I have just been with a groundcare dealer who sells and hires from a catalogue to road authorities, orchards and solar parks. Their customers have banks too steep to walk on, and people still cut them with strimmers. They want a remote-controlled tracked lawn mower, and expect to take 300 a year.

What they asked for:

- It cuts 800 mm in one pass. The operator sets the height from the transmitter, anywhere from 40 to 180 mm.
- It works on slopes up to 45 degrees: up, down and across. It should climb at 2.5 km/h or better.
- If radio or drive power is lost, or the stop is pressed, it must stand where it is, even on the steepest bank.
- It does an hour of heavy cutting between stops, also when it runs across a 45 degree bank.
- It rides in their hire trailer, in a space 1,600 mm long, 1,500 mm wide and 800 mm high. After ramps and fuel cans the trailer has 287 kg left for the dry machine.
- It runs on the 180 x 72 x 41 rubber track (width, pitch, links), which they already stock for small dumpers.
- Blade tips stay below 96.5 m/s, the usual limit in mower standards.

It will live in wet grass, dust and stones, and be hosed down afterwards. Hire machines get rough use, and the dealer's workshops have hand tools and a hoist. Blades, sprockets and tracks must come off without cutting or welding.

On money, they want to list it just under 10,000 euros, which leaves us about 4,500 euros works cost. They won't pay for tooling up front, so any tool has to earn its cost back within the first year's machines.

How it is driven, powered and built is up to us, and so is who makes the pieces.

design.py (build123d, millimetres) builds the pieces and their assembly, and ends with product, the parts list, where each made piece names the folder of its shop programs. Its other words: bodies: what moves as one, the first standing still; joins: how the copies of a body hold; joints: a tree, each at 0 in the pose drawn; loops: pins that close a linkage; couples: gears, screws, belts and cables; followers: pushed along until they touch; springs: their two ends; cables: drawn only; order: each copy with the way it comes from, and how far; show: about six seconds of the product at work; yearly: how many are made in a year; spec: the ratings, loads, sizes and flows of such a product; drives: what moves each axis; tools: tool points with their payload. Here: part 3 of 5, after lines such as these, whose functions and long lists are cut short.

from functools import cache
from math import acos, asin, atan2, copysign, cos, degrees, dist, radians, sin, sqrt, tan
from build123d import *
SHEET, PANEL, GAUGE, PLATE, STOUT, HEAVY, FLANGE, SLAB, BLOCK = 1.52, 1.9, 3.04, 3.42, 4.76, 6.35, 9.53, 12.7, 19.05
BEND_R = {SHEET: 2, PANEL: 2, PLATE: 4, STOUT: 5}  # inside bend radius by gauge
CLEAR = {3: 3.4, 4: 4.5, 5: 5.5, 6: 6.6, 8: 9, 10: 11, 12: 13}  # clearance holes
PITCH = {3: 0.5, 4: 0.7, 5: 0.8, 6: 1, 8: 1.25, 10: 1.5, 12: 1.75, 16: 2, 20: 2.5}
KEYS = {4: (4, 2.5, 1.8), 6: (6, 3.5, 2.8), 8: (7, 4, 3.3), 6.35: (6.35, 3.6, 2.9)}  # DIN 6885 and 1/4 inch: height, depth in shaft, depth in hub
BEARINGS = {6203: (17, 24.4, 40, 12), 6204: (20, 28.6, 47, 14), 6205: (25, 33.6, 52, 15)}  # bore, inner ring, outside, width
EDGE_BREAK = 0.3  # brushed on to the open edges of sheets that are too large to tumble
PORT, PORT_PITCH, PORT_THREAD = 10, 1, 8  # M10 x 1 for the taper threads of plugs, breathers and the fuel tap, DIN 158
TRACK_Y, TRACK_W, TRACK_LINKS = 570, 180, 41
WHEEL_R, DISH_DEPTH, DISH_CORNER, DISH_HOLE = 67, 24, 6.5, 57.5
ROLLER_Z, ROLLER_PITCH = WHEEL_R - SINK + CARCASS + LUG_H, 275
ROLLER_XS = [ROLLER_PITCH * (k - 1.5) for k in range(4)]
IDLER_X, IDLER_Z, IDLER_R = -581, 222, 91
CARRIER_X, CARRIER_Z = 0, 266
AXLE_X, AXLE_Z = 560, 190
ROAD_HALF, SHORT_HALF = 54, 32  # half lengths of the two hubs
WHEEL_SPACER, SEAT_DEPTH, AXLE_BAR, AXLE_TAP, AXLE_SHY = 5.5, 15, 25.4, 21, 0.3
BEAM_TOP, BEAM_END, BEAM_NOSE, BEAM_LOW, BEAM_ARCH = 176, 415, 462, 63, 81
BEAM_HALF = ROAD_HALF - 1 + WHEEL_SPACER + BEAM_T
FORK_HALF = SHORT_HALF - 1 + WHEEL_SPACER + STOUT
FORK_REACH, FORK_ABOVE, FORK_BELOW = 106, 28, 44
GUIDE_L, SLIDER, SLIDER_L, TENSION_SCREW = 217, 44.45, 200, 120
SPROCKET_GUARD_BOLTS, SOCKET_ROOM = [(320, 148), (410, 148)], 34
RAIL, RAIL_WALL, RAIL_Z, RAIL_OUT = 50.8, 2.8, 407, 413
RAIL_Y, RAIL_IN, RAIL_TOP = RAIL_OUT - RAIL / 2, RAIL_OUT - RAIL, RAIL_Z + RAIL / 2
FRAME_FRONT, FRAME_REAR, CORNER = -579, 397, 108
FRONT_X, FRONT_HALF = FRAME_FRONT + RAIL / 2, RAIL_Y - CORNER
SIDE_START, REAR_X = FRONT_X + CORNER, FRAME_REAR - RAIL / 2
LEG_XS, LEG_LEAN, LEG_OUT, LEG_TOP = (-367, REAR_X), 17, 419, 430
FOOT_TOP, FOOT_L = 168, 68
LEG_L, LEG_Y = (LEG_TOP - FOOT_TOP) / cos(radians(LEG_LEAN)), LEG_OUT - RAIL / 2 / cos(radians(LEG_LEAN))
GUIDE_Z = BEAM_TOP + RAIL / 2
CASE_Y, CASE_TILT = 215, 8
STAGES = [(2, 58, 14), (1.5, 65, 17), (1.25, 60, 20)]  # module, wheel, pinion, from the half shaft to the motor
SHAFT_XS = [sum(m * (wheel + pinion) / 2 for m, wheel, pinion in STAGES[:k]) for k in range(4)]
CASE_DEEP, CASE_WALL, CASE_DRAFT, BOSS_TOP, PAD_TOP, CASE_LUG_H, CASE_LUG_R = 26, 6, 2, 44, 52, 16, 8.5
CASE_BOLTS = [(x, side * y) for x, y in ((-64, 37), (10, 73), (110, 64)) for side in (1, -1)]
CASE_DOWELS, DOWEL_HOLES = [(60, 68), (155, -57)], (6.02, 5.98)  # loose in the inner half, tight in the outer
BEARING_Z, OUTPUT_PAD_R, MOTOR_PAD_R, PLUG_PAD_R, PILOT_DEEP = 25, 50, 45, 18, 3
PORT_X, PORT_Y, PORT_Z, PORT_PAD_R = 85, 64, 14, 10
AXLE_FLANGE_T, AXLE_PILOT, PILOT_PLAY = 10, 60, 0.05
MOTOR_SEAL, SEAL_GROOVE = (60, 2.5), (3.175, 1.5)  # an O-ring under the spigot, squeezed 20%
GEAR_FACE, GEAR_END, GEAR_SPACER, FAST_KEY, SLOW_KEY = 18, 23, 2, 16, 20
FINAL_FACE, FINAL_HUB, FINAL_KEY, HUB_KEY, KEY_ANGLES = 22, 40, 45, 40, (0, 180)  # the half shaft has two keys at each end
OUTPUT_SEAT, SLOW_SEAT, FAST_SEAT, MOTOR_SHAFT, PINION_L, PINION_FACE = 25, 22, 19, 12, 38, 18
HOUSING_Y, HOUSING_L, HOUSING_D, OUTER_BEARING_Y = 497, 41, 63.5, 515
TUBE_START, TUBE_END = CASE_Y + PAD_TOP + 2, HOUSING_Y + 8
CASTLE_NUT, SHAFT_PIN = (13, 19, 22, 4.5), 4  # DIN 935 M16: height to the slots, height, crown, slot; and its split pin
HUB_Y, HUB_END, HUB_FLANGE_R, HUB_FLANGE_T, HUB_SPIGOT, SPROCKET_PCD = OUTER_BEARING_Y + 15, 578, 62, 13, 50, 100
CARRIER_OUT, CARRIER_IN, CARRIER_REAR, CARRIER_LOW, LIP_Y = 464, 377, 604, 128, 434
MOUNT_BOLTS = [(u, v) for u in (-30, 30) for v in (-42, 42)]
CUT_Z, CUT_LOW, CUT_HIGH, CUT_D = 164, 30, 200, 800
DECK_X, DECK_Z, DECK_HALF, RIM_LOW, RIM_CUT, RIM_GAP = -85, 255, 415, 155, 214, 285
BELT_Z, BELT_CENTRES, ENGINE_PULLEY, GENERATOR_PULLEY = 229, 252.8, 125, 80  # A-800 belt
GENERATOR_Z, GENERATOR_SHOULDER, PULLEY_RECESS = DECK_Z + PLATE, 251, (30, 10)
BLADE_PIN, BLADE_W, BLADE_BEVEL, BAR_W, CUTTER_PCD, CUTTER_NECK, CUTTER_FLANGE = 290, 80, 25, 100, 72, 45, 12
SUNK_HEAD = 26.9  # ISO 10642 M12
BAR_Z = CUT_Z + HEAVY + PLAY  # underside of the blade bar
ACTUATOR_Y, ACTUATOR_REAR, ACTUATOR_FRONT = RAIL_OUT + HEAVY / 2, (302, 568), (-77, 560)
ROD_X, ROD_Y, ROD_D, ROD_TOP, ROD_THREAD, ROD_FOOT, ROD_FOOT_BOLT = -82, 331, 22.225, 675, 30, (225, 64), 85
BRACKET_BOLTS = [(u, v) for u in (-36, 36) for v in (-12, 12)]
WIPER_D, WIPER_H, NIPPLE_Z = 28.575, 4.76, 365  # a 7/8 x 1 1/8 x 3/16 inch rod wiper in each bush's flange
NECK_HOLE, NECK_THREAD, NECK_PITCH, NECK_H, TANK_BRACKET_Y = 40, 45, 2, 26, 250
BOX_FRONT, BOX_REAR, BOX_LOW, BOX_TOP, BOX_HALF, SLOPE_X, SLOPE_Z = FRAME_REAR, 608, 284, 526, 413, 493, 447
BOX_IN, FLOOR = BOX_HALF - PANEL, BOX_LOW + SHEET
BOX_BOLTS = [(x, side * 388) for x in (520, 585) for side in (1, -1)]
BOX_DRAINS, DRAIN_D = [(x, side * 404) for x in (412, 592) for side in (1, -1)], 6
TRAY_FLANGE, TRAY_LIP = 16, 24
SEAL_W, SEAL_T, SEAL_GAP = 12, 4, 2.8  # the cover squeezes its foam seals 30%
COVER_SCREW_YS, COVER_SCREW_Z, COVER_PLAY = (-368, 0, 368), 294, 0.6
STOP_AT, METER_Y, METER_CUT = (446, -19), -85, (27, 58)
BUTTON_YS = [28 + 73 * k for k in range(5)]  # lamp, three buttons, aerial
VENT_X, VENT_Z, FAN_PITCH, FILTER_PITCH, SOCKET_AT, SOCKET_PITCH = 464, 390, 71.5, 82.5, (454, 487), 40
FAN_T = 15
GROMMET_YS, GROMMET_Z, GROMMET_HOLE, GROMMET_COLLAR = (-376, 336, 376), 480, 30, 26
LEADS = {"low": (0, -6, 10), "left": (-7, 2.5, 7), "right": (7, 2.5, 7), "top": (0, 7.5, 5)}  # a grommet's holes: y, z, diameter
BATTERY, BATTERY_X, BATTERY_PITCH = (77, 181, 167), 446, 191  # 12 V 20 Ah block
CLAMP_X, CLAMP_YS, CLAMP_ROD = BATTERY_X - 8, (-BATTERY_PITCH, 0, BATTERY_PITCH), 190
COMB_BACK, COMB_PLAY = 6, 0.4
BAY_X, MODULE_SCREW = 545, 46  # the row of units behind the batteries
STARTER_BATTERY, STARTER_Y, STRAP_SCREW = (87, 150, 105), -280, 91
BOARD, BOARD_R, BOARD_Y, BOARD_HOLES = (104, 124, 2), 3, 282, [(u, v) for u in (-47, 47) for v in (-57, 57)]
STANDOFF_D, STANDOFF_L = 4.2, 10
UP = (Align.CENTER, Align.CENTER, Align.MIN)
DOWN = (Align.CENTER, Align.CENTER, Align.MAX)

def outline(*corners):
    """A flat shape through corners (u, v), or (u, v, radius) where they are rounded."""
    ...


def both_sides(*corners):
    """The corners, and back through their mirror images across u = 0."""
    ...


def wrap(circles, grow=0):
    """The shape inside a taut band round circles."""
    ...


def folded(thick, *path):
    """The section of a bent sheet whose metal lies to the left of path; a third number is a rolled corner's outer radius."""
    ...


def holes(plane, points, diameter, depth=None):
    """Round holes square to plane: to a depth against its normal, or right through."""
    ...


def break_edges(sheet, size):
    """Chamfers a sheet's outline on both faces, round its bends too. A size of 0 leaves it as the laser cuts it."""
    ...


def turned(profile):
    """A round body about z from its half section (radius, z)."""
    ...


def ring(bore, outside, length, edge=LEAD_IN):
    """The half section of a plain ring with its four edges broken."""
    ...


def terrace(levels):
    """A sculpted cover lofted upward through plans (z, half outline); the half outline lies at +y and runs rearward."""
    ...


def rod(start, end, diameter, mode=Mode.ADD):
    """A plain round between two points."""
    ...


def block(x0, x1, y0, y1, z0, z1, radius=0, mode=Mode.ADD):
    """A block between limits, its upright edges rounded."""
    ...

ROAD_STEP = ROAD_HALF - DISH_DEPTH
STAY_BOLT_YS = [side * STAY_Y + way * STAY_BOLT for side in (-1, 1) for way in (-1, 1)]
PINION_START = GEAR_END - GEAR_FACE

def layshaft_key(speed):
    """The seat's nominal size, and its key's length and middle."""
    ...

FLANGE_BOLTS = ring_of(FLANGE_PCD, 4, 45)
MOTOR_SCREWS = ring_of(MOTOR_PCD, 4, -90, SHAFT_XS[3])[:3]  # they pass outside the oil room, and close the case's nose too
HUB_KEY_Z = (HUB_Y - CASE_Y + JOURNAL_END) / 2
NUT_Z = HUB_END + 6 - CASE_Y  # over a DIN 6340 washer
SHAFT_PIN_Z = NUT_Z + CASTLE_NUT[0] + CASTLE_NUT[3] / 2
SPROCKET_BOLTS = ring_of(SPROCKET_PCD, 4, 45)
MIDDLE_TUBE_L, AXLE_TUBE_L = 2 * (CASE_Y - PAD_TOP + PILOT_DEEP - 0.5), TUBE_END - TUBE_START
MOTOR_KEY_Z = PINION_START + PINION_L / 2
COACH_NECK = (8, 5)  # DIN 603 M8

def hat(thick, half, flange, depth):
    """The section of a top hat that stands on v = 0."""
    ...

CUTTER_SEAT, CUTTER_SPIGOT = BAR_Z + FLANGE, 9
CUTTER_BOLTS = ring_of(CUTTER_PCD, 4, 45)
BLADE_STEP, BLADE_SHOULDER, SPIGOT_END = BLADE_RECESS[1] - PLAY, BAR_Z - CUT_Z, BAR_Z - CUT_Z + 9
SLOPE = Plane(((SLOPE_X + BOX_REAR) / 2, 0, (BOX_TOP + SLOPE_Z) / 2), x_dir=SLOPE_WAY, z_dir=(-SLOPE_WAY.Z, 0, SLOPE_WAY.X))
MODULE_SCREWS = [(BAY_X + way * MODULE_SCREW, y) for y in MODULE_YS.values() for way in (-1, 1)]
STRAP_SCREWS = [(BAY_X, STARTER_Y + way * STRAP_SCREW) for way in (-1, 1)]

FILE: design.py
STANDOFFS = [(BAY_X + u, BOARD_Y + v) for u, v in BOARD_HOLES]


def square_of(pitch):
    return [(VENT_X + u * pitch / 2, VENT_Z + v * pitch / 2) for u in (-1, 1) for v in (-1, 1)]


SOCKET_SCREWS = [(SOCKET_AT[0] + way * SOCKET_PITCH / 2, SOCKET_AT[1]) for way in (-1, 1)]


@cache
def make_box_tray():
    lid, lip = BOX_TOP - SHEET, BOX_REAR - SHEET
    with BuildPart() as tray:
        extrude(Plane.XZ * folded(SHEET, (BOX_FRONT + TRAY_FLANGE, lid), (BOX_FRONT, lid), (BOX_FRONT, BOX_LOW), (lip, BOX_LOW), (lip, BOX_LOW + TRAY_LIP)), amount=BOX_IN, both=True)
        floor = Plane.XY.offset(FLOOR)
        holes(floor, BOX_BOLTS, CLEAR[8], SHEET)
        holes(floor, BOX_DRAINS, DRAIN_D, SHEET)
        holes(floor, [(CLAMP_X, y) for y in CLAMP_YS], CLEAR[6], SHEET)
        holes(floor, MODULE_SCREWS + STRAP_SCREWS, CLEAR[5], SHEET)
        holes(floor, STANDOFFS, STANDOFF_D, SHEET)
        holes(Plane.YZ.offset(BOX_FRONT + SHEET), [(y, GROMMET_Z) for y in GROMMET_YS], GROMMET_HOLE, SHEET)
        holes(Plane.YZ.offset(lip), [(y, COVER_SCREW_Z) for y in COVER_SCREW_YS], 6.4, SHEET)
    return tray.part


@cache
def make_box_cover(edge_break=EDGE_BREAK):
    """Hooks over the tray's front wall and is screwed to its rear lip."""
    front = BOX_FRONT - SHEET - COVER_PLAY
    with BuildPart() as cover:
        extrude(Plane.XZ * folded(SHEET, (BOX_REAR, BOX_LOW), (BOX_REAR, SLOPE_Z), (SLOPE_X, BOX_TOP), (front, BOX_TOP), (front, BOX_TOP - 16)), amount=BOX_IN - COVER_PLAY, both=True)
        holes(Plane.XY.offset(BOX_TOP), [STOP_AT], 22.3, SHEET)
        holes(SLOPE, [(0, BUTTON_YS[0]), (0, BUTTON_YS[4])], 22.3, 2 * SHEET)
        holes(SLOPE, [(0, y) for y in BUTTON_YS[1:4]], 19.2, 2 * SHEET)
        with Locations(SLOPE * Pos(0, METER_Y)):
            Box(*METER_CUT, 4 * SHEET, mode=Mode.SUBTRACT)
        holes(Plane.YZ.offset(BOX_REAR), [(y, COVER_SCREW_Z) for y in COVER_SCREW_YS], CLEAR[5], SHEET)
        break_edges(cover, edge_break)
    return cover.part


def under_cover(depth, radius):
    """A path from the tray's lip to its flange, so far inside the cover's outer face; radius is that of its two corners."""
    slope = degrees(atan2(BOX_TOP - SLOPE_Z, BOX_REAR - SLOPE_X))
    rear, top = BOX_REAR - depth, BOX_TOP - depth
    return [(rear, BOX_LOW + TRAY_LIP), (rear, SLOPE_Z - depth * tan(radians(45 - slope / 2)), radius), (SLOPE_X - depth * tan(radians(slope / 2)), top, radius), (BOX_FRONT + TRAY_FLANGE, top)]


@cache
def make_seal_ledge():
    # Welded inside each end plate, under the cover's edge
    with BuildPart() as ledge:
        extrude(Plane.XZ * folded(SHEET, *under_cover(SHEET + SEAL_GAP, BEND_R[SHEET] + SHEET)), amount=SEAL_W / 2, both=True)
    return ledge.part


@cache
def make_cover_seal():
    # Stuck on its ledge, and drawn at its free thickness
    with BuildPart() as seal:
        extrude(Plane.XZ * folded(SEAL_T, *under_cover(SHEET + SEAL_GAP - SEAL_T, BEND_R[SHEET] + SHEET + SEAL_T)), amount=SEAL_W / 2, both=True)
    return seal.part


def box_end():
    """In x and height; its edges stand 1 mm proud of the cover."""
    return outline((BOX_FRONT, BOX_LOW), (BOX_REAR + 1, BOX_LOW), (BOX_REAR + 1, SLOPE_Z + 0.5, 3), (SLOPE_X + 0.3, BOX_TOP + 1, 3), (BOX_FRONT, BOX_TOP + 1, 2))


@cache
def make_fan_end():
    with BuildPart() as end:
        with BuildSketch():
            add(box_end())
            with Locations((VENT_X, VENT_Z)), PolarLocations(0, 14):
                add(wrap([(12, 0, 1.3), (35, 0, 4.2)]), mode=Mode.SUBTRACT)
        extrude(amount=PANEL)
        holes(Plane.XY, square_of(FAN_PITCH), CLEAR[4])
    return end.part


@cache
def make_filter_end():
    with BuildPart() as end:
        extrude(box_end(), amount=PANEL)
        holes(Plane.XY, [(VENT_X, VENT_Z)], 80)
        holes(Plane.XY, [SOCKET_AT], 22)
        holes(Plane.XY, square_of(FILTER_PITCH) + SOCKET_SCREWS, CLEAR[4])
    return end.part


@cache
def make_battery_clamp():
    # Lies across the four drive batteries
    with BuildPart() as clamp:
        with BuildSketch():
            RectangleRounded(28, 3.4 * BATTERY_PITCH, 6)
        extrude(amount=STOUT)
        holes(Plane.XY, [(0, y) for y in CLAMP_YS], CLEAR[6])
    return clamp.part


def comb(count, pitch, long):
    """Welded to the floor in pairs: its back lies at x < 0, and its teeth part the batteries."""
    with BuildPart() as rack:
        with BuildSketch():
            Rectangle(COMB_BACK, (count + 1) * pitch - long - 2 * COMB_PLAY, align=(Align.MAX, Align.CENTER))
            with GridLocations(0, pitch, 1, count + 1):
                Rectangle(16, pitch - long - 2 * COMB_PLAY, align=(Align.MIN, Align.CENTER))
        extrude(amount=STOUT)
    return rack.part


@cache
def make_long_comb():
    # For the drive batteries
    return comb(4, BATTERY_PITCH, BATTERY[1])


@cache
def make_short_comb():
    # For the starter battery
    return comb(1, STARTER_BATTERY[1] + 9, STARTER_BATTERY[1])


@cache
def make_battery_strap():
    # Holds the starter battery
    with BuildPart() as strap:
        extrude(Plane.YZ * hat(SHEET, STARTER_BATTERY[1] / 2 + 2.5 + SHEET, STRAP_SCREW + 9, STARTER_BATTERY[2] + SHEET), amount=15, both=True)
        holes(Plane.XY, [(0, -STRAP_SCREW), (0, STRAP_SCREW)], CLEAR[5])
    return strap.part


@cache
def make_relay_board():
    # Reads the receiver, and switches the lift, starter, ignition, contactor and brakes
    with BuildPart() as board:
        with BuildSketch():
            RectangleRounded(*BOARD[:2], BOARD_R)
        extrude(amount=BOARD[2])
        holes(Plane.XY, BOARD_HOLES, 3.2)
    return board.part


# ---------------------------------------------------------------- bought electrics

TERMINAL = (24, 70, 10)  # a battery post's place and height


def battery(wide, long, high, post):
    with BuildPart() as case:
        block(-wide / 2, wide / 2, -long / 2, long / 2, 0, high)
        fillet(case.edges(), 3)
        with Locations((TERMINAL[0], post, high), (TERMINAL[0], -post, high)):
            Cylinder(7, TERMINAL[2], align=UP)
    return case.part


@cache
def make_drive_battery():
    return battery(*BATTERY, TERMINAL[1])


@cache
def make_starter_battery():
    return battery(*STARTER_BATTERY, TERMINAL[1] - 10)


def module_case(long, wide, high):
    """A case on a 3 mm foot with two fixing holes."""
    block(-MODULE_SCREW - 7, MODULE_SCREW + 7, -wide / 2, wide / 2, 0, 3, 3)
    block(-long / 2, long / 2, -wide / 2, wide / 2, 3, high, 3)
    holes(Plane.XY, [(-MODULE_SCREW, 0), (MODULE_SCREW, 0)], CLEAR[5])


def finned_module(wide, high):
    with BuildPart() as unit:
        module_case(76, wide, high)
        with Locations((-8, 0, high)), GridLocations(0, 8, 1, int(wide / 8) - 1):
            Box(62, 4, 20, mode=Mode.SUBTRACT)
    return unit.part


@cache
def make_rectifier():
    return finned_module(68, 45)


@cache
def make_converter():
    return finned_module(64, 36)


POWER_ROW, SIGNAL_ROW, STUD_Y, CHANNEL_Y, CONTACT_X = -21, 18, 11, 52, 19
CONTROL_PLUGS = {"enable": -15, "receiver": -5, "board": 5, "key": 15}  # along the control socket


@cache
def make_motor_controller():
    """Supply studs between the two channels' covered phase terminals; Hall, control and Hall sockets behind them."""
    with BuildPart() as unit:
        module_case(76, 168, 62)
        with Locations((POWER_ROW, -STUD_Y, 62), (POWER_ROW, STUD_Y, 62)):
            Cylinder(6, 10, align=UP)
        for y in (-CHANNEL_Y, CHANNEL_Y):
            block(POWER_ROW - 11, POWER_ROW + 11, y - 24, y + 24, 62, 72, 3)
        for y, long in ((-CHANNEL_Y, 26), (0, 42), (CHANNEL_Y, 26)):
            block(SIGNAL_ROW - 5, SIGNAL_ROW + 5, y - long / 2, y + long / 2, 62, 68, 3)
    return unit.part


@cache
def make_contactor():
    with BuildPart() as unit:
        module_case(60, 44, 62)
        with Locations((-CONTACT_X, 0, 62), (CONTACT_X, 0, 62)):
            Cylinder(5, 14, align=UP)
    return unit.part


STRIP_ROW, BRANCH_ROW, BRANCH_XS = -7, 9, {"generator": 24, "socket": 8, "converter": -8}


@cache
def make_fuse_holder():
    """The strip fuse lies between two studs; beside it each blade fuse has its own outlet."""
    with BuildPart() as unit:
        module_case(74, 32, 22)
        with Locations((-25, STRIP_ROW, 22), (25, STRIP_ROW, 22)):
            Cylinder(5, 12, align=UP)
        block(-20, 20, STRIP_ROW - 7, STRIP_ROW + 7, 22, 29)
        with Locations(*[(x, BRANCH_ROW, 22) for x in BRANCH_XS.values()]):
            Box(12, 9, 8, align=UP)
    return unit.part


@cache
def make_receiver():
    with BuildPart() as unit:
        module_case(56, 30, 18)
    return unit.part


@cache
def make_fan_frame():
    with BuildPart() as frame:
        block(-40, 40, -40, 40, 0, FAN_T, 4)
        holes(Plane.XY, [(0, 0)], 76.4)
        Cylinder(17.5, 3, align=UP)
        with PolarLocations(27, 4):
            Box(24, 4, 3, align=UP)
        Cylinder(4, FAN_T - 5, align=UP)
        holes(Plane.XY, [(u - VENT_X, v - VENT_Z) for u, v in square_of(FAN_PITCH)], 4.3)
    return frame.part


@cache
def make_fan_rotor():
    with BuildPart() as rotor:
        add(turned([(4.05, 3.2), (17.5, 3.2), (17.5, FAN_T - 1), (0, FAN_T - 1), (0, FAN_T - 4.9), (4.05, FAN_T - 4.9)]))
        with Locations((0, 0, FAN_T / 2 + 1.1)), PolarLocations(25, 7):
            Box(21, 1.5, 16, rotation=(58, 0, 0))
    return rotor.part


@cache
def make_air_filter():
    with BuildPart() as cover:
        block(-47, 47, -47, 47, 0, 3, 5)
        block(-38, 38, -44, 44, 3, 8, 4)
        with GridLocations(5, 0, 14, 1):
            Box(2.5, 78, 20, mode=Mode.SUBTRACT)
        holes(Plane.XY, [(u - VENT_X, v - VENT_Z) for u, v in square_of(FILTER_PITCH)], CLEAR[4])
        with Locations((0, 0, 3)), GridLocations(FILTER_PITCH, FILTER_PITCH, 2, 2):
            Cylinder(5, 6, align=UP, mode=Mode.SUBTRACT)
    return cover.part


@cache
def make_charging_socket():
    with BuildPart() as socket:
        extrude(wrap([(-SOCKET_PITCH / 2, 0, 6), (0, 0, 16), (SOCKET_PITCH / 2, 0, 6), (0, 0, 16)]), amount=3)
        block(-13, 13, -11, 11, 3, 9, 4)
        Cylinder(10.8, 22, align=DOWN)
        holes(Plane.XY, [(-SOCKET_PITCH / 2, 0), (SOCKET_PITCH / 2, 0)], CLEAR[4])
    return socket.part


@cache
def make_stop_body():
    """22 mm panel mounting, with two NC contact blocks."""
    with BuildPart() as body:
        add(turned([(0, -47), (10.5, -47), (10.5, -15), (11, -15), (11, 2), (14.75, 2), (14.75, 13), (6.1, 13), (6.1, -6), (0, -6)]))
    return body.part


@cache
def make_stop_head():
    with BuildPart() as head:
        add(turned([(0, -1), (6, -1), (6, 18), (17, 18), (18, 31, 4), (0, 33)]))
    return head.part


@cache
def make_stop_shroud():
    with BuildPart() as shroud:
        with BuildSketch():
            RectangleRounded(58, 46, 14)
        extrude(amount=46, taper=3)
        rod((0, 0, 2), (0, 0, 50), 40, Mode.SUBTRACT)
        extrude(Plane.XZ * outline(*both_sides((13, 24, 8), (23, 47))), amount=30, both=True, mode=Mode.SUBTRACT)
        holes(Plane.XY, [(0, 0)], 22.3)
    return shroud.part


@cache
def make_panel_nut(thread):
    with BuildPart() as nut:
        with BuildSketch():
            RegularPolygon(thread / 2 + 2.5, 6, major_radius=False)
        extrude(amount=4)
        holes(Plane.XY, [(0, 0)], thread)
    return nut.part


@cache
def make_push_button():
    with BuildPart() as button:
        add(turned([(0, -30), (8, -30), (8, -16), (9.5, -16), (9.5, 0), (11, 0), (11, 1), (10, 2), (7.6, 2), (7.6, 1), (7.2, 1), (7.2, 2.3), (0, 2.3)]))
    return button.part


@cache
def make_signal_lamp():
    with BuildPart() as lamp:
        add(turned([(0, -42), (10, -42), (10, -27), (11, -27), (11, 0), (14.5, 0), (14.5, 16, 4), (0, 17)]))
    return lamp.part


@cache
def make_aerial():
    """A button that stands outside the steel cover, which is its ground plane."""
    with BuildPart() as aerial:
        add(turned([(0, -16), (4, -16), (4, -12), (11, -12), (11, 0), (13.25, 0), (13.25, 5, 3), (0, 6)]))
    return aerial.part


@cache
def make_battery_meter():
    """Snaps into the cover by two sprung barbs."""
    high, wide = METER_CUT
    with BuildPart() as meter:
        block(-high / 2 - 3, high / 2 + 3, -wide / 2 - 2, wide / 2 + 2, 0, 2, 2)
        block(-high / 2 + 0.2, high / 2 - 0.2, -wide / 2 + 2.5, wide / 2 - 2.5, -13, 0)
        for way in (1, -1):
            barb = [(wide / 2 - 1.2, 0), (wide / 2 - 0.2, 0), (wide / 2 - 0.2, -SHEET), (wide / 2 + 0.5, -SHEET - 0.3), (wide / 2 - 0.5, -11), (wide / 2 - 1.2, -11)]
            extrude(Plane.YZ * outline(*[(way * y, z) for y, z in barb]), amount=5, both=True)
        block(-10, 4, -22, 22, 1.4, 2, mode=Mode.SUBTRACT)
        with Locations((10, 4, 2), (10, 16, 2)):
            Cylinder(2.5, 0.8, align=UP)
    return meter.part


@cache
def make_grommet():
    """A tie round its collar squeezes it on to four cables, and takes their pull."""
    # Each hole is slit to the rim, so that leads go in with their plugs on; the slits are not drawn
    with BuildPart() as grommet:
        add(turned([(0, -11.5), (GROMMET_COLLAR / 2, -11.5), (GROMMET_COLLAR / 2, -SHEET - 3), (GROMMET_HOLE / 2, -SHEET - 3), (16.2, -SHEET), (GROMMET_HOLE / 2, -SHEET), (GROMMET_HOLE / 2, 0), (18, 0), (18, 2.2), (0, 2.2)]))
        for u, v, diameter in LEADS.values():
            holes(Plane.XY, [(u, v)], diameter)
    return grommet.part


@cache
def make_cable_tie():
    """Drawn closed, with its tail cut off."""
    with BuildPart() as tie:
        Cylinder(GROMMET_COLLAR / 2 + 1, 4.8, align=UP)
        block(-3, 3, GROMMET_COLLAR / 2 - 1, GROMMET_COLLAR / 2 + 5, 0, 4.8, 0.8)
        holes(Plane.XY, [(0, 0)], GROMMET_COLLAR - 0.6)
    return tie.part


# The transmitter lies face up with its long side along y.
TRANSMITTER_FACE, STICK_Y = 72, 73


@cache
def make_transmitter():
    with BuildPart() as case:
        add(terrace([(z, [(-u, v, 0.62 * u), (u, v, 0.62 * u)]) for z, u, v in ((0, 50, 96), (12, 57, 104), (40, 62, 109), (64, 64, 111), (TRANSMITTER_FACE, 61, 108))]))
        for way in (1, -1):
            rod((4, way * STICK_Y, TRANSMITTER_FACE - 10), (4, way * STICK_Y, TRANSMITTER_FACE), 52, Mode.SUBTRACT)
            add(Pos(4, way * STICK_Y) * turned([(0, TRANSMITTER_FACE - 10), (19, TRANSMITTER_FACE - 10), (8, TRANSMITTER_FACE + 2), (0, TRANSMITTER_FACE + 2)]))
            with BuildLine() as bow:  # guard handle
                FilletPolyline((-48, way * 36, TRANSMITTER_FACE - 6), (-54, way * 56, 98), (-62, way * 121, 127), (62, way * 121, 127), (54, way * 56, 98), (48, way * 36, TRANSMITTER_FACE - 6), radius=20)
            with BuildSketch(Plane(bow.line @ 0, z_dir=bow.line % 0)):
                Circle(6.5)
            sweep(path=bow.line)
        block(-12, 34, -15, 15, TRANSMITTER_FACE - 1, TRANSMITTER_FACE, 2, Mode.SUBTRACT)  # display
        with Locations(*[(x, y, TRANSMITTER_FACE) for x, y in ((-40, -66), (-40, 66), (46, -14), (46, 0), (46, 14), (-22, -30), (-22, 30))]):
            Cylinder(4.5, 9, align=UP)  # switches
    return case.part


@cache
def make_transmitter_stick():
    with BuildPart() as stick:
        add(turned([(0, 2), (2.5, 2), (2.5, 18), (5.5, 18), (5.5, 30, 2), (0, 30)]))
    return stick.part


@cache
def make_transmitter_bezel():
    with BuildPart() as bezel:
        add(turned(ring(54, 62, 1.5, 0.3)))
    return bezel.part


@cache
def make_transmitter_stop():
    with BuildPart() as knob:
        add(turned([(0, 0), (8, 0), (8, 9), (13, 9), (13, 21, 3), (0, 22)]))
    return knob.part


# ---------------------------------------------------------------- standard parts

HEXAGONS = {4: (7, 2.8, 3.2, 5), 5: (8, 3.5, 4.7, 6.2), 6: (10, 4, 5.2, 7), 8: (13, 5.3, 6.8, 9.2), 10: (16, 6.4, 8.4, 11.4), 12: (18, 7.5, 10.8, 14.4), 16: (24, 10, 14.8, 19.6), 20: (30, 12.5, 18, 24)}  # flats, head, nut, lock nut
FLANGE_HEADS = {6: (10, 6.6, 14.2), 8: (13, 8.1, 18), 10: (15, 9.2, 22.3), 11.11: (16, 9.5, 24), 12: (16, 11.5, 26.6)}  # DIN 6921: flats, height, flange
HEAVY_WASHERS = {8: (8.4, 23, 4), 12: (13, 35, 5), 16: (17, 45, 6)}  # DIN 6340: bore, outside, thickness
PLUG_SEAL = (12.2, 16, 1.5)  # DIN 7603
PAN_HEADS = {3: (5.6, 2.4), 4: (8, 3.1), 5: (9.5, 3.7)}


def hexagon(flats, height):
    with BuildSketch() as section:
        RegularPolygon(flats / 2, 6, major_radius=False)
    extrude(section.sketch, amount=height)
    Cone(flats / 2 + 1.73 * height, flats / 2, height, align=UP, mode=Mode.INTERSECT)


def shank(size, length):
    add(turned([(0, 0), (size / 2, 0), (size / 2, 0.6 - length), (size / 2 - 0.6, -length), (0, -length)]))


@cache
def make_hex_bolt(size, length):
    with BuildPart() as bolt:
        hexagon(*HEXAGONS[size][:2])
        shank(size, length)
    return bolt.part


@cache
def make_flange_bolt(size, length):
    flats, height, flange = FLANGE_HEADS[size]
    with BuildPart() as bolt:
        hexagon(flats, height)
        add(turned([(0, 0), (flange / 2, 0), (flange / 2, 0.15 * size), (flats / 2 - 0.5, 0.35 * size), (0, 0.35 * size)]))
        shank(size, length)
    return bolt.part


@cache
def make_cap_screw(size, length):
    with BuildPart() as screw:
        Cylinder(0.75 * size + 0.5, size, align=UP)
        with BuildSketch(Plane.XY.offset(size)):
            RegularPolygon((size - 1) / 2, 6, major_radius=False)
        extrude(amount=-0.55 * size, mode=Mode.SUBTRACT)
        shank(size, length)
    return screw.part


@cache
def make_sunk_screw(length):
    """ISO 10642, M12; z = 0 is the top of its head."""
    with BuildPart() as screw:
        shank(12, length)
        Cone(6, SUNK_HEAD / 2, SUNK_HEAD / 2 - 6, align=DOWN)
        with BuildSketch():
            RegularPolygon(4, 6, major_radius=False)
        extrude(amount=-4.3, mode=Mode.SUBTRACT)
    return screw.part


@cache
def make_coach_bolt(length):
    """DIN 603, M8."""
    with BuildPart() as bolt:
        add(turned([(0, 0), (10, 0), (10, 1), (6, 4.4, 9), (0, 4.4)]))
        Box(COACH_NECK[0], *COACH_NECK, align=DOWN)
        shank(8, length)
    return bolt.part


@cache
def make_drain_plug():
    """DIN 909, M10 x 1."""
    with BuildPart() as plug:
        hexagon(7, 4.5)
        shank(PORT, PORT_THREAD)
    return plug.part


@cache
def make_breather():
    with BuildPart() as breather:
        hexagon(14, 5)
        add(turned([(0, 5), (4, 5), (4, 7), (6.5, 7), (6.5, 13, 2), (0, 13)]))
        shank(PORT, PORT_THREAD)
        rod((0, 0, -PORT_THREAD), (0, 0, 6.8), 4, Mode.SUBTRACT)
        holes(Plane.YZ, [(0, 6)], 1.5)
    return breather.part


@cache
def make_grease_nipple():
    """DIN 71412 A, M6."""
    with BuildPart() as nipple:
        hexagon(7, 3)
        add(turned([(0, 3), (2.9, 3), (2.2, 5.5), (3.25, 7.5, 1), (1.6, 10), (0, 10)]))
        shank(6, 5)
        holes(Plane.XY, [(0, 0)], 2)
    return nipple.part


@cache
def make_rod_wiper():
    """Its case stands on z = 0, and its lip looks toward +z."""
    lip, case = ROD_D / 2, WIPER_D / 2
    with BuildPart() as wiper:
        add(turned([(lip + 0.8, 0), (case, 0), (case, WIPER_H), (case - 1, WIPER_H), (case - 1, 1.6), (lip + 1.4, 1.6), (lip + 0.5, WIPER_H), (lip, WIPER_H)]))
    return wiper.part


@cache
def make_oil_plug():
    """DIN 908, M12 x 1.5."""
    with BuildPart() as plug:
        Cylinder(8.5, 3, align=UP)
        shank(12, 12)
        with BuildSketch(Plane.XY.offset(3)):
            RegularPolygon(3, 6, major_radius=False)
        extrude(amount=-7, mode=Mode.SUBTRACT)
    return plug.part


@cache
def make_pan_screw(size, length):
    head, height = PAN_HEADS[size]
    with BuildPart() as screw:
        add(turned([(0, 0), (head / 2, 0), (head / 2, height, 0.55 * height), (0, height)]))
        with Locations((0, 0, height)), PolarLocations(0, 2, angular_range=180):
            Box(head / 2, size / 5, height, mode=Mode.SUBTRACT)
        shank(size, length)
    return screw.part


@cache
def make_nut(size, locking=True):
    flats, _, height, collar = HEXAGONS[size]
    with BuildPart() as nut:
        hexagon(flats, height)
        if locking:
            with Locations((0, 0, height)):
                Cone(0.47 * flats, 0.4 * flats, collar - height, align=UP)
        holes(Plane.XY, [(0, 0)], size)
    return nut.part


@cache
def make_washer(bore, outside, thick):
    with BuildPart() as washer:
        Cylinder(outside / 2, thick, align=UP)
        holes(Plane.XY, [(0, 0)], bore)
    return washer.part


@cache
def make_flange_nut():
    """DIN 6927, M12."""
    with BuildPart() as nut:
        hexagon(18, 12)
        add(turned([(0, 0), (13, 0), (13, 1.8), (8.5, 4.2), (8.5, 12), (7.4, 13.8), (0, 13.8)]))
        holes(Plane.XY, [(0, 0)], 12)
    return nut.part


@cache
def make_castle_nut():
    slotted, height, crown, slot = CASTLE_NUT
    with BuildPart() as nut:
        hexagon(HEXAGONS[16][0], slotted)
        Cylinder(crown / 2, height, align=UP)
        with Locations((0, 0, slotted)), PolarLocations(0, 3, angular_range=180):
            Box(2 * crown, slot, height, align=UP, mode=Mode.SUBTRACT)
        holes(Plane.XY, [(0, 0)], 16)
    return nut.part


@cache
def make_o_ring(bore, cord):
    with BuildPart() as seal:
        Torus((bore + cord) / 2, cord / 2)
    return seal.part


@cache
def make_clinch_nut():
    with BuildPart() as nut:
        add(turned([(2.5, -0.9), (3.2, -0.9), (3.2, 0), (4.35, 0), (4.35, 2), (2.5, 2)]))
    return nut.part


@cache
def make_pin(diameter, length, align=UP):
    """A dowel or threaded rod."""
    with BuildPart() as pin:
        Cylinder(diameter / 2, length, align=align)
        chamfer(pin.edges().filter_by(GeomType.CIRCLE), 0.6)
    return pin.part


@cache
def make_clevis_pin(length):
    """ISO 2341 B, 10 mm; the cross hole runs along x."""
    with BuildPart() as pin:
        add(turned([(0, 4), (8, 4), (9, 3), (9, 0), (5, 0), (5, 2 - length), (4, -length), (0, -length)]))
        holes(Plane.YZ, [(0, 4.5 - length)], 3.2)
    return pin.part


@cache
def make_split_pin(size, through):
    """As fitted: it lies along z in a pin whose axis is y, with its legs opened."""
    half, reach = 0.44 * size, through / 2 + 0.3
    legs = [(half / 2, reach + size), (half, reach), (half, -reach), (half + 1.6 * size, -reach - 1.2 * size), (1.6 * size, -reach - 1.2 * size - half), (0.1, -reach - half)]
    with BuildPart() as pin:
        with BuildSketch(Plane.XZ):
            add(outline(*both_sides(*[(0.8 * u, v) for u, v in legs])))
            with Locations((0, reach + size)):
                Circle(0.9 * size)
                Circle(0.45 * size, mode=Mode.SUBTRACT)
        extrude(amount=0.7 * half, both=True)
    return pin.part


@cache
def make_key(width, length):
    """Form A: it lies along x on z = 0."""
    with BuildPart() as key:
        with BuildSketch():
            SlotOverall(length, width)
        extrude(amount=KEYS[width][0])
    return key.part


@cache
def make_inner_ring(number):
    bore, split_at, _, width = BEARINGS[number]
    return make_washer(bore, split_at, width)


@cache
def make_outer_ring(number):
    _, split_at, outside, width = BEARINGS[number]
    with BuildPart() as outer:
        add(turned([(split_at / 2 + 0.05, 0.3), (outside / 2 - 4, 0.3), (outside / 2 - 4, 0), (outside / 2, 0), (outside / 2, width), (outside / 2 - 4, width), (outside / 2 - 4, width - 0.3), (split_at / 2 + 0.05, width - 0.3)]))
    return outer.part


@cache
def make_shaft_seal():
    """25 x 40 x 7; the oil is at z = 0."""
    with BuildPart() as seal:
        add(turned([(20, 0.7), (20, 6.3), (19.5, 7), (14, 7), (12.5, 6.5), (14, 5), (12.5, 2), (14.1, 0.4), (15, 1.4), (14.6, 5), (17.9, 5), (17.9, 0), (19.5, 0)]))
    return seal.part


@cache
def make_circlip():
    """DIN 472, 52 x 2, as it sits in its groove."""
    with BuildPart() as clip:
        with BuildSketch():
            Circle(27.5)
            with Locations((0, -0.9)):
                Circle(23.7, mode=Mode.SUBTRACT)
            with Locations((-6.3, -23.2), (6.3, -23.2)):
                Circle(3.2)
                Circle(1.25, mode=Mode.SUBTRACT)
            Rectangle(7.6, 30, align=(Align.CENTER, Align.MAX), mode=Mode.SUBTRACT)
        extrude(amount=2)
    return clip.part


# ---------------------------------------------------------------- layout: where each copy stands, what it moves with, and how it gets there

REAR, RIGHT, ABOVE = Vector(1, 0, 0), Vector(0, 1, 0), Vector(0, 0, 1)
FRONT, LEFT, BELOW = -REAR, -RIGHT, -ABOVE
SIDES = {"left": -1, "right": 1}
HERE = Location()
PLACES, BODIES, JOINS, JOINTS, COUPLES, LOOPS, FOLLOWERS, SPRINGS, DRIVES = {}, {"chassis": []}, [], [], [], [], [], [], []


def at(point, z=ABOVE, x=None):
    return Plane(point, x_dir=x, z_dir=z).location


def upright(x, y, z, thick, angle=0):
    """A plate that is drawn in x and height, centred on y."""
    return at((x, y + thick / 2, z), LEFT, REAR) * Rot(Z=angle)


def xyz(vector):
    return [round(value, 6) + 0 for value in Vector(vector)]


def way_of(place, way=ABOVE):
    return (place * Pos(way)).position - place.position


def hinge(name, on, place, **more):
    JOINTS.append({"name": name, "type": "hinge", "on": on, "moves": name, "at": xyz(place.position), "axis": xyz(more.pop("axis", RIGHT)), **more})


class Job:
    """A sub-assembly and the steps that build it. Places and ways are in its own frame; a piece comes along its own z unless a way is given."""

    def __init__(self, name, frame=HERE, body="chassis"):
        self.name, self.frame, self.body, self.steps = name, frame, body, []

    def copy(self, piece, place=HERE, body=None):
        PLACES.setdefault(piece, []).append(self.frame * place)
        name = f"{piece}-{len(PLACES[piece])}"
        BODIES.setdefault(body or self.body, []).append(name)
        return name

    def step(self, copies, way, travel=60):
        """way is a direction, or a list of moves from the place outward."""
        moves = {"path": [xyz(way_of(self.frame, move)) for move in way]} if isinstance(way, list) else {"from": xyz(way_of(self.frame, way)), "travel": travel}
        self.steps.append({"put": copies, **(moves if self.steps else {})})

    def put(self, piece, *places, way=None, travel=60, body=None, **joins):
        copies = [self.copy(piece, place, body) for place in places or [HERE]]
        self.step(copies, way or way_of((places or [HERE])[0]), travel)
        for kind, others in joins.items():
            JOINS.extend([name, other, kind] for name in copies for other in ([others] if isinstance(others, str) else others))
        return copies[0] if len(copies) == 1 else copies

    def fit(self, job, way, travel=60):
        self.steps.append({"group": job.name, "steps": job.steps})
        self.step([f"@{job.name}"], way, travel)

    def bolt(self, bolt, places, nut=None, grip=0, body=None):
        """Bolts by their seats, and nuts beyond the grip."""
        for place in places:
            self.put(bolt, place, travel=int(bolt.split("x")[-1]) + 2, body=body)
            if nut:
                self.put(nut, place * Pos(0, 0, -grip) * Rot(X=180), travel=20, body=body)

    def bearing(self, number, place, inner_body, outer_body, shaft=None, seat=None):
        rings = [self.copy(f"Inner ring {number}", place, inner_body), self.copy(f"Outer ring {number}", place, outer_body)]
        self.step(rings, way_of(place), 90)
        JOINS.extend([ring, other, "press"] for ring, other in zip(rings, (shaft, seat)) if other)
        return rings

    def key(self, width, length, shaft, middle, body, way=REAR, angle=0):
        """In a keyway of a shaft along z, at an angle from its +x side."""
        way = [move.rotate(Axis.Z, angle) for move in way] if isinstance(way, list) else way.rotate(Axis.Z, angle)
        return self.put(f"Key {width}x{length}", Rot(Z=angle) * at((shaft / 2 - KEYS[width][1], 0, middle), REAR, ABOVE), way=way, travel=12, body=body)

    def split_pin(self, size, place, body=None):
        self.put(f"Split pin {size}", place * Rot(Y=90) * Rot(Z=90), travel=8 * size, body=body)

    def clevis_pin(self, length, point, side, grip, body, piece="Clevis pin"):
        """Its head is outboard; grip is centred on the point."""
        head = at(Vector(point) + RIGHT * side * grip / 2, RIGHT * side, ABOVE)
        self.put(f"{piece} 10x{length}", head, travel=length + 2, body=body)
        if length - grip > 8:
            self.put("Washer M10", head * Pos(0, 0, -grip) * Rot(X=180), travel=15, body=body)
        self.split_pin(3.2, head * Pos(0, 0, 4.5 - length), body)


def build_chassis(job):
    front = job.put("Front rail", at((FRONT_X, FRONT_HALF, RAIL_Z), x=LEFT))
    job.put("Large rail sleeve", *[at((FRAME_FRONT + RAIL, y, RAIL_Z), FRONT) for y in STAY_BOLT_YS], weld=front)
    rails = {}
    for side in SIDES.values():
        corner = job.put("Corner rail", at((FRONT_X, side * FRONT_HALF, RAIL_Z), BELOW * side, (1, side, 0)), way=ABOVE, weld=front)
        rails[side] = job.put("Side rail", at((SIDE_START, side * RAIL_Y, RAIL_Z), BELOW * side, REAR), way=ABOVE, weld=corner)
        job.put("Small rail sleeve", *[at((ROD_X + u, side * RAIL_IN, RAIL_Z + v), RIGHT * side) for u, v in BRACKET_BOLTS], weld=rails[side])
    rear = job.put("Rear rail", at((REAR_X, -RAIL_IN, RAIL_Z), x=RIGHT), weld=list(rails.values()))
    job.put("Small rail sleeve", *[Pos(REAR_X, side * TANK_BRACKET_Y, RAIL_TOP - RAIL) for side in SIDES.values()], weld=rear)
    for name, side in SIDES.items():
        out, y = RIGHT * side, side * TRACK_Y
        legs = [job.put("Leg", at((x, side * LEG_Y, LEG_TOP), REAR * side, (0, side * sin(radians(LEG_LEAN)), -cos(radians(LEG_LEAN)))), way=out, weld=rails[side]) for x in LEG_XS]
        feet = [job.put("Leg foot", at((x, side * (TRACK_Y - BEAM_HALF), FOOT_TOP - RAIL / 2), x=-out), way=BELOW, weld=leg) for x, leg in zip(LEG_XS, legs)]
        beam = job.put("Track beam", Pos(0, y, BEAM_TOP), way=out, weld=feet)
        job.put("Carrier cheek", *[upright(CARRIER_X, y + way * (FORK_HALF - STOUT / 2), BEAM_TOP, STOUT) for way in (-1, 1)], way=ABOVE, weld=beam)
        guide = job.put("Idler guide", Pos(-BEAM_END, y, GUIDE_Z), weld=beam)
        job.put("Tension plate", at((GUIDE_L - BEAM_END, y, GUIDE_Z), REAR, RIGHT), weld=guide)
        carrier = job.put(f"{name.capitalize()} axle carrier", way=REAR, weld=[legs[1], feet[1]])
        job.put("Shelf lip", at((CARRIER_REAR - PLATE, side * LIP_Y, BOX_LOW), REAR, RIGHT), way=ABOVE, weld=carrier)
        job.put("Actuator post", upright(ACTUATOR_REAR[0], side * ACTUATOR_Y, ACTUATOR_REAR[1], HEAVY), way=out, weld=rails[side])

def build_wheel(name, on, place, hub, dishes, disc=False):
    """Dishes are welded to a hub, which turns on two bearings about a fixed axle."""
    job, half = Job(name, place, name), ROAD_HALF if hub == "Road" else SHORT_HALF
    sleeve = job.put(f"{hub} hub")
    if disc:
        job.put("Idler disc", weld=sleeve)
    for dish in dishes:
        job.put("Wheel dish", dish, weld=sleeve)
    job.put(f"{hub} axle", travel=2 * half + 10, body=on)
    for end in (HERE, Rot(X=180)):
        job.bearing(6204, end * Pos(0, 0, half - SEAT_DEPTH), on, name, seat=sleeve)
        job.put("Wheel spacer", end * Pos(0, 0, half - 1), body=on)
    hinge(name, on, place)
    return job


def bolt_wheel(job, x, side, z, half, body="chassis", washer=0):
    for way in (1, -1):
        seat = at((x, side * TRACK_Y + way * half, z), RIGHT * way)
        if washer:
            job.put("Large washer M12", seat, travel=10, body=body)
        job.bolt("Axle bolt M12x25" if washer else "Axle bolt M12x20", [seat * Pos(0, 0, washer)], body=body)


def fit_running_gear(job, name, side):
    """The rollers, and the idler on its fork with the tension screw."""
    out, y, wheels = RIGHT * side, side * TRACK_Y, []
    for k, x in enumerate(ROLLER_XS, 1):
        wheels.append(build_wheel(f"{name} roller {k}", "chassis", at((x, y, ROLLER_Z), out), "Road", [Pos(0, 0, ROAD_STEP), Rot(X=180) * Pos(0, 0, ROAD_STEP)]))
        job.fit(wheels[-1], BELOW, 120)
        bolt_wheel(job, x, side, ROLLER_Z, BEAM_HALF)

    slide, screw, lock = f"{name} tensioner", f"{name} tension screw", f"{name} lock nut"
    fork, back = Job(slide, body=slide), IDLER_X + FORK_REACH
    bridge = fork.put("Fork back", at((back - HEAVY, y, IDLER_Z), REAR, RIGHT))
    fork.put("Fork cheek", *[upright(IDLER_X, y + way * (FORK_HALF - STOUT / 2), IDLER_Z, STOUT) for way in (-1, 1)], way=ABOVE, travel=80, weld=bridge)
    slider = fork.put("Idler slider", Pos(back, y, GUIDE_Z), way=REAR, weld=bridge)
    cap = fork.put("Slider cap", at((back + SLIDER_L, y, GUIDE_Z), REAR, RIGHT), weld=slider)
    head_x, seat_x = back + SLIDER_L + HEAVY + TENSION_SCREW, GUIDE_L - BEAM_END + BLOCK
    spare = round(head_x - seat_x - HEXAGONS[16][2], 2)  # thread between the head and the lock nut
    reach = [-spare, -BEAM_END - back]  # slackened, the fork stops on the guide's mouth
    JOINTS.append({"name": slide, "type": "slide", "on": "chassis", "moves": slide, "at": [back, y, GUIDE_Z], "axis": xyz(REAR), "range": reach})
    wheels.append(build_wheel(f"{name} idler", slide, at((IDLER_X, y, IDLER_Z), out), "Short", [Pos(0, 0, FLANGE / 2), Rot(X=180) * Pos(0, 0, FLANGE / 2)], disc=True))
    fork.fit(wheels[-1], FRONT, 130)
    bolt_wheel(fork, IDLER_X, side, IDLER_Z, FORK_HALF, slide, washer=3)
    job.fit(fork, FRONT, SLIDER_L)

    head, seat, turn = at((head_x, y, GUIDE_Z), REAR, RIGHT), at((seat_x, y, GUIDE_Z), REAR, RIGHT), 360 / PITCH[16]
    pusher = Job(screw, body=screw)
    bolt = pusher.put("Tension screw", head)
    nut = pusher.put("Nut M16", seat, way=FRONT, travel=110, body=lock)
    job.fit(pusher, [REAR * 100, ABOVE * 200])
    threaded, locked = {"type": "screw", "at": xyz(seat.position), "axis": xyz(REAR), "pitch": PITCH[16]}, [nut, f"Tension plate-{len(PLACES['Tension screw'])}"]
    # Turned on past the fork's stop, the screw comes out of the plate with its lock nut still on it
    JOINTS.append({"name": screw, "on": "chassis", "moves": screw, **threaded, "range": [turn * end for end in reach], "after": {lock: turn * spare}, "holds_by": locked})
    JOINTS.append({"name": lock, "on": screw, "moves": lock, **threaded, "range": [0, turn * spare], "holds_by": locked})
    FOLLOWERS.append({"joint": slide, "between": [cap, bolt], "pushed": True})  # the track's pull also brings the fork back after the screw

    wheels.append(build_wheel(f"{name} carrier roller", "chassis", at((CARRIER_X, y, CARRIER_Z), out), "Short", [Pos(0, 0, -DISH_DEPTH / 2)]))
    job.fit(wheels[-1], ABOVE, 110)
    bolt_wheel(job, CARRIER_X, side, CARRIER_Z, FORK_HALF)
    return wheels


def case_frame(side):
    return at((AXLE_X, side * CASE_Y, AXLE_Z), RIGHT * side, (-cos(radians(CASE_TILT)), 0, sin(radians(CASE_TILT))))


def motor_frame(side):
    """Clocked so that the cable gland looks up."""
    return case_frame(side) * Pos(SHAFT_XS[3], 0, PAD_TOP) * Rot(Z=0 if side > 0 else -90)


def build_layshaft(body, frame, speed):
    """Both bearings are pressed on here, where an anvil reaches the shaft's other end; their outer rings slide into the case."""
    job, (seat, length, middle) = Job(body, frame, body), layshaft_key(speed)
    shaft = job.put(f"{speed} layshaft")
    job.key(6, length, seat, middle, body)
    wheel = job.put("Slow wheel", way=BELOW, press=shaft) if speed == "Slow" else job.put("Fast wheel", Rot(X=180), way=BELOW)
    job.put("Layshaft spacer", Pos(0, 0, -BEARING_Z), way=BELOW)
    for end in (Rot(X=180), HERE):
        job.bearing(6203, end * Pos(0, 0, BEARING_Z), body, "chassis", shaft)
    hinge(body, "chassis", frame)
    return job, shaft, wheel


# How far the layshafts and the motor stand turned, so that a tooth meets a gap at each mesh
SLOW_TURN = 180 / STAGES[0][2]
FAST_TURN = -SLOW_TURN * STAGES[1][1] / STAGES[1][2]
MOTOR_TURN = (180 - FAST_TURN * STAGES[2][1]) / STAGES[2][2]


def build_drive(name, side):
    """One gear case with its motor, axle tube, hub and sprocket."""
    output, slow, fast, spindle = (f"{name} {what}" for what in ("sprocket", "slow layshaft", "fast layshaft", "motor"))
    job, over = Job(f"{name} drive", case_frame(side)), Rot(X=180)
    case = job.put("Outer gear case")
    job.put("Dowel", *[Pos(x, y, -8) for x, y in CASE_DOWELS], way=BELOW, press=case)
    job.put("Shaft seal", Pos(0, 0, BEARING_Z + BEARINGS[6205][3] + 1), press=case)

    motor = Job(f"{name} motor unit", job.frame * Pos(SHAFT_XS[3], 0, 0) * Rot(Z=MOTOR_TURN), spindle)
    stator = motor.frame.inverse() * motor_frame(side)
    unit = [motor.copy("Travel motor", stator, "chassis"), motor.copy("Travel rotor", Pos(0, 0, PAD_TOP)), motor.copy("Travel brake", stator, "chassis")]
    motor.step(unit, ABOVE)
    motor.key(4, 20, MOTOR_SHAFT, MOTOR_KEY_Z, spindle)
    pinion = motor.put("Motor pinion", way=BELOW)
    motor.put("Large washer M5", at((0, 0, PINION_START), BELOW))
    motor.bolt("Cap screw M5x12", [at((0, 0, PINION_START - 1), BELOW)])

    job.bearing(6205, at((0, 0, BEARING_Z + BEARINGS[6205][3]), BELOW), output, "chassis")
    job.put("Half shaft", travel=110, body=output)
    job.put("Output spacer", Pos(0, 0, GEAR_END), way=BELOW, travel=80, body=output)
    for angle in KEY_ANGLES:
        job.key(8, FINAL_KEY, OUTPUT_SEAT, 0, output, [REAR * 10, BELOW * 80], angle)
    second, fast_shaft, fast_wheel = build_layshaft(fast, job.frame * Pos(SHAFT_XS[2], 0, 0) * Rot(Z=FAST_TURN) * over, "Fast")
    first, slow_shaft, slow_wheel = build_layshaft(slow, job.frame * Pos(SHAFT_XS[1], 0, 0) * Rot(Z=SLOW_TURN), "Slow")
    gears = Job(f"{name} gear set", job.frame)  # each wheel overlaps its neighbour's bearing, so the three are meshed from the side and lowered in together
    final = gears.put("Final wheel", body=output)
    gears.fit(first, REAR)
    gears.fit(second, REAR)
    job.fit(gears, BELOW, 80)
    job.put("Output spacer", Pos(0, 0, -BEARING_Z), way=BELOW, body=output)
    job.bearing(6205, at((0, 0, -BEARING_Z), BELOW), output, "chassis")
    job.put("Inner gear case", over)  # the joint face takes a film of liquid sealant, which is not drawn
    job.bolt("Cap screw M6x30", [at((x, y, -CASE_LUG_H), BELOW) for x, y in CASE_BOLTS])
    job.put("Motor seal", Pos(SHAFT_XS[3], 0, PAD_TOP - PILOT_DEEP - SEAL_GROOVE[1] + MOTOR_SEAL[1] / 2), travel=10)
    job.fit(motor, ABOVE)  # with the axle drawn back, a motor comes off without opening the case
    job.bolt("Cap screw M6x80", [at((x, y, -CASE_LUG_H), BELOW) for x, y in MOTOR_SCREWS])
    job.put("Plug seal", at((SHAFT_XS[3], 0, -PAD_TOP), BELOW), travel=15)
    job.put("Oil plug", at((SHAFT_XS[3], 0, -PAD_TOP - PLUG_SEAL[2]), BELOW), travel=15)
    for piece, way in (("Breather", side), ("Drain plug", -side)):
        job.put(piece, at((PORT_X, way * (PORT_Y + 1), -PORT_Z), RIGHT * way), travel=15)

    horn, square = Job(f"{name} axle tube", job.frame), Rot(Z=-side * CASE_TILT)
    tube = horn.put("Axle tube", Pos(0, 0, TUBE_START - CASE_Y))
    horn.put("Axle flange", Pos(0, 0, PAD_TOP), way=BELOW, weld=tube)
    horn.put("Mount plate", square * Pos(0, 0, CARRIER_OUT - STOUT - FLANGE - CASE_Y), weld=tube)
    housing = horn.put("Bearing housing", Pos(0, 0, HOUSING_Y - CASE_Y), weld=tube)
    job.fit(horn, ABOVE, 350)
    job.bolt("Flange bolt M8x25", [Pos(x, y, PAD_TOP + AXLE_FLANGE_T) for x, y in FLANGE_BOLTS])
    job.bearing(6205, Pos(0, 0, OUTER_BEARING_Y - CASE_Y), output, "chassis")
    job.put("Circlip", Pos(0, 0, HUB_Y - CASE_Y), travel=80, snap=housing)
    for angle in KEY_ANGLES:
        job.key(8, HUB_KEY, OUTPUT_SEAT, HUB_KEY_Z, output, [REAR * 5, ABOVE * 60], angle)
    job.put("Sprocket hub", Pos(0, 0, HUB_Y - CASE_Y), travel=80, body=output)
    job.put("Heavy washer M16", Pos(0, 0, HUB_END - CASE_Y), body=output)
    job.put("Castle nut", Pos(0, 0, NUT_Z), body=output)
    job.split_pin(SHAFT_PIN, Pos(0, 0, SHAFT_PIN_Z), output)
    sprocket = job.put("Sprocket", Pos(0, 0, TRACK_Y - SLAB / 2 - CASE_Y), body=output)
    job.bolt("Hexagon bolt M12x25", [Pos(x, y, TRACK_Y + SLAB / 2 - CASE_Y) for x, y in SPROCKET_BOLTS], body=output)

    hinge(output, "chassis", job.frame)
    hinge(spindle, "chassis", motor.frame)
    train = [(slow, output, slow_shaft, final), (fast, slow, fast_shaft, slow_wheel), (spindle, fast, pinion, fast_wheel)]
    for (follows, drive, *mesh), (_, wheel, teeth) in zip(train, STAGES):
        COUPLES.append({"follows": follows, "drive": drive, "ratio": -wheel / teeth, "between": mesh})
    # 1,200 W at 3,600 rpm is 3.2 N m; through 47.5:1 at 93% that is 140 N m at 76 rpm, or 2.9 km/h, and the controller's 50 A give 240.
    # Fuelled, a 45 degree climb asks 130 N m with the rolling resistance, and a standstill there 118 of the brake's 238.
    DRIVES.append({"joint": output, "by": unit[:2], "rated": 140, "peak": 240, "speed": 455, "brake": True})
    return job, sprocket


def fit_axle(job):
    axle, sprockets = Job("drive axle"), {}
    tube = axle.put("Middle tube", at((AXLE_X, -MIDDLE_TUBE_L / 2, AXLE_Z), RIGHT))
    for side in SIDES.values():
        axle.put("Middle flange", case_frame(side) * Pos(0, 0, -PAD_TOP - FLANGE), weld=tube)
    for name, side in SIDES.items():
        drive, sprockets[name] = build_drive(name, side)
        axle.fit(drive, RIGHT * side)
        axle.bolt("Flange bolt M8x25", [drive.frame * at((x, y, -PAD_TOP - FLANGE), BELOW) for x, y in FLANGE_BOLTS])
    job.fit(axle, REAR, 320)
    for side in SIDES.values():
        job.bolt("Flange bolt M10x30", [at((AXLE_X + u, side * CARRIER_OUT, AXLE_Z + v), RIGHT * side) for u, v in MOUNT_BOLTS], "Lock nut M10", STOUT + FLANGE)
        job.put("Sprocket guard", upright(0, side * (TRACK_Y + BEAM_HALF + PANEL / 2), 0, PANEL), way=RIGHT * side)
        job.bolt("Flange bolt M6x10", [at((x, side * (TRACK_Y + BEAM_HALF + PANEL), z), RIGHT * side) for x, z in SPROCKET_GUARD_BOLTS])
    return sprockets


ENGINE_PARTS = ["Engine block", "Engine shroud", "Fan screen", "Rocker cover", "Carburettor", "Muffler", "Muffler guard", "Starter", "Oil filter", "Filler tube", "Fuel pump", "Fuel filter"]
ENGINE_AT, GENERATOR_AT = Vector(DECK_X, 0, DECK_Z), Vector(DECK_X + BELT_CENTRES, 0, GENERATOR_Z)


def build_cutter():
    job = Job("cutter", Pos(DECK_X, 0, 0), "cutter")
    job.put("Cutter hub", Pos(0, 0, CUTTER_SEAT))
    job.put("Blade bar", Pos(0, 0, BAR_Z), way=BELOW)
    job.bolt("Flange bolt M10x20", [at((x, y, BAR_Z), BELOW) for x, y in CUTTER_BOLTS])
    for k in (1, 2):
        pin = Rot(Z=180 * k) * Pos(BLADE_PIN, 0, 0)
        job.put("Blade", pin * Pos(0, 0, CUT_Z), way=BELOW, body=f"blade {k}")
        job.put("Blade sleeve", pin * Pos(0, 0, CUT_Z), way=BELOW)
        job.bolt("Countersunk screw M12x35", [pin * at((0, 0, CUT_Z), BELOW)], "Flange nut", BLADE_SHOULDER + FLANGE)
        hinge(f"blade {k}", "cutter", job.frame * pin * Pos(0, 0, CUT_Z), axis=ABOVE, holds_by="load")  # flung out as the bar spins
    return job
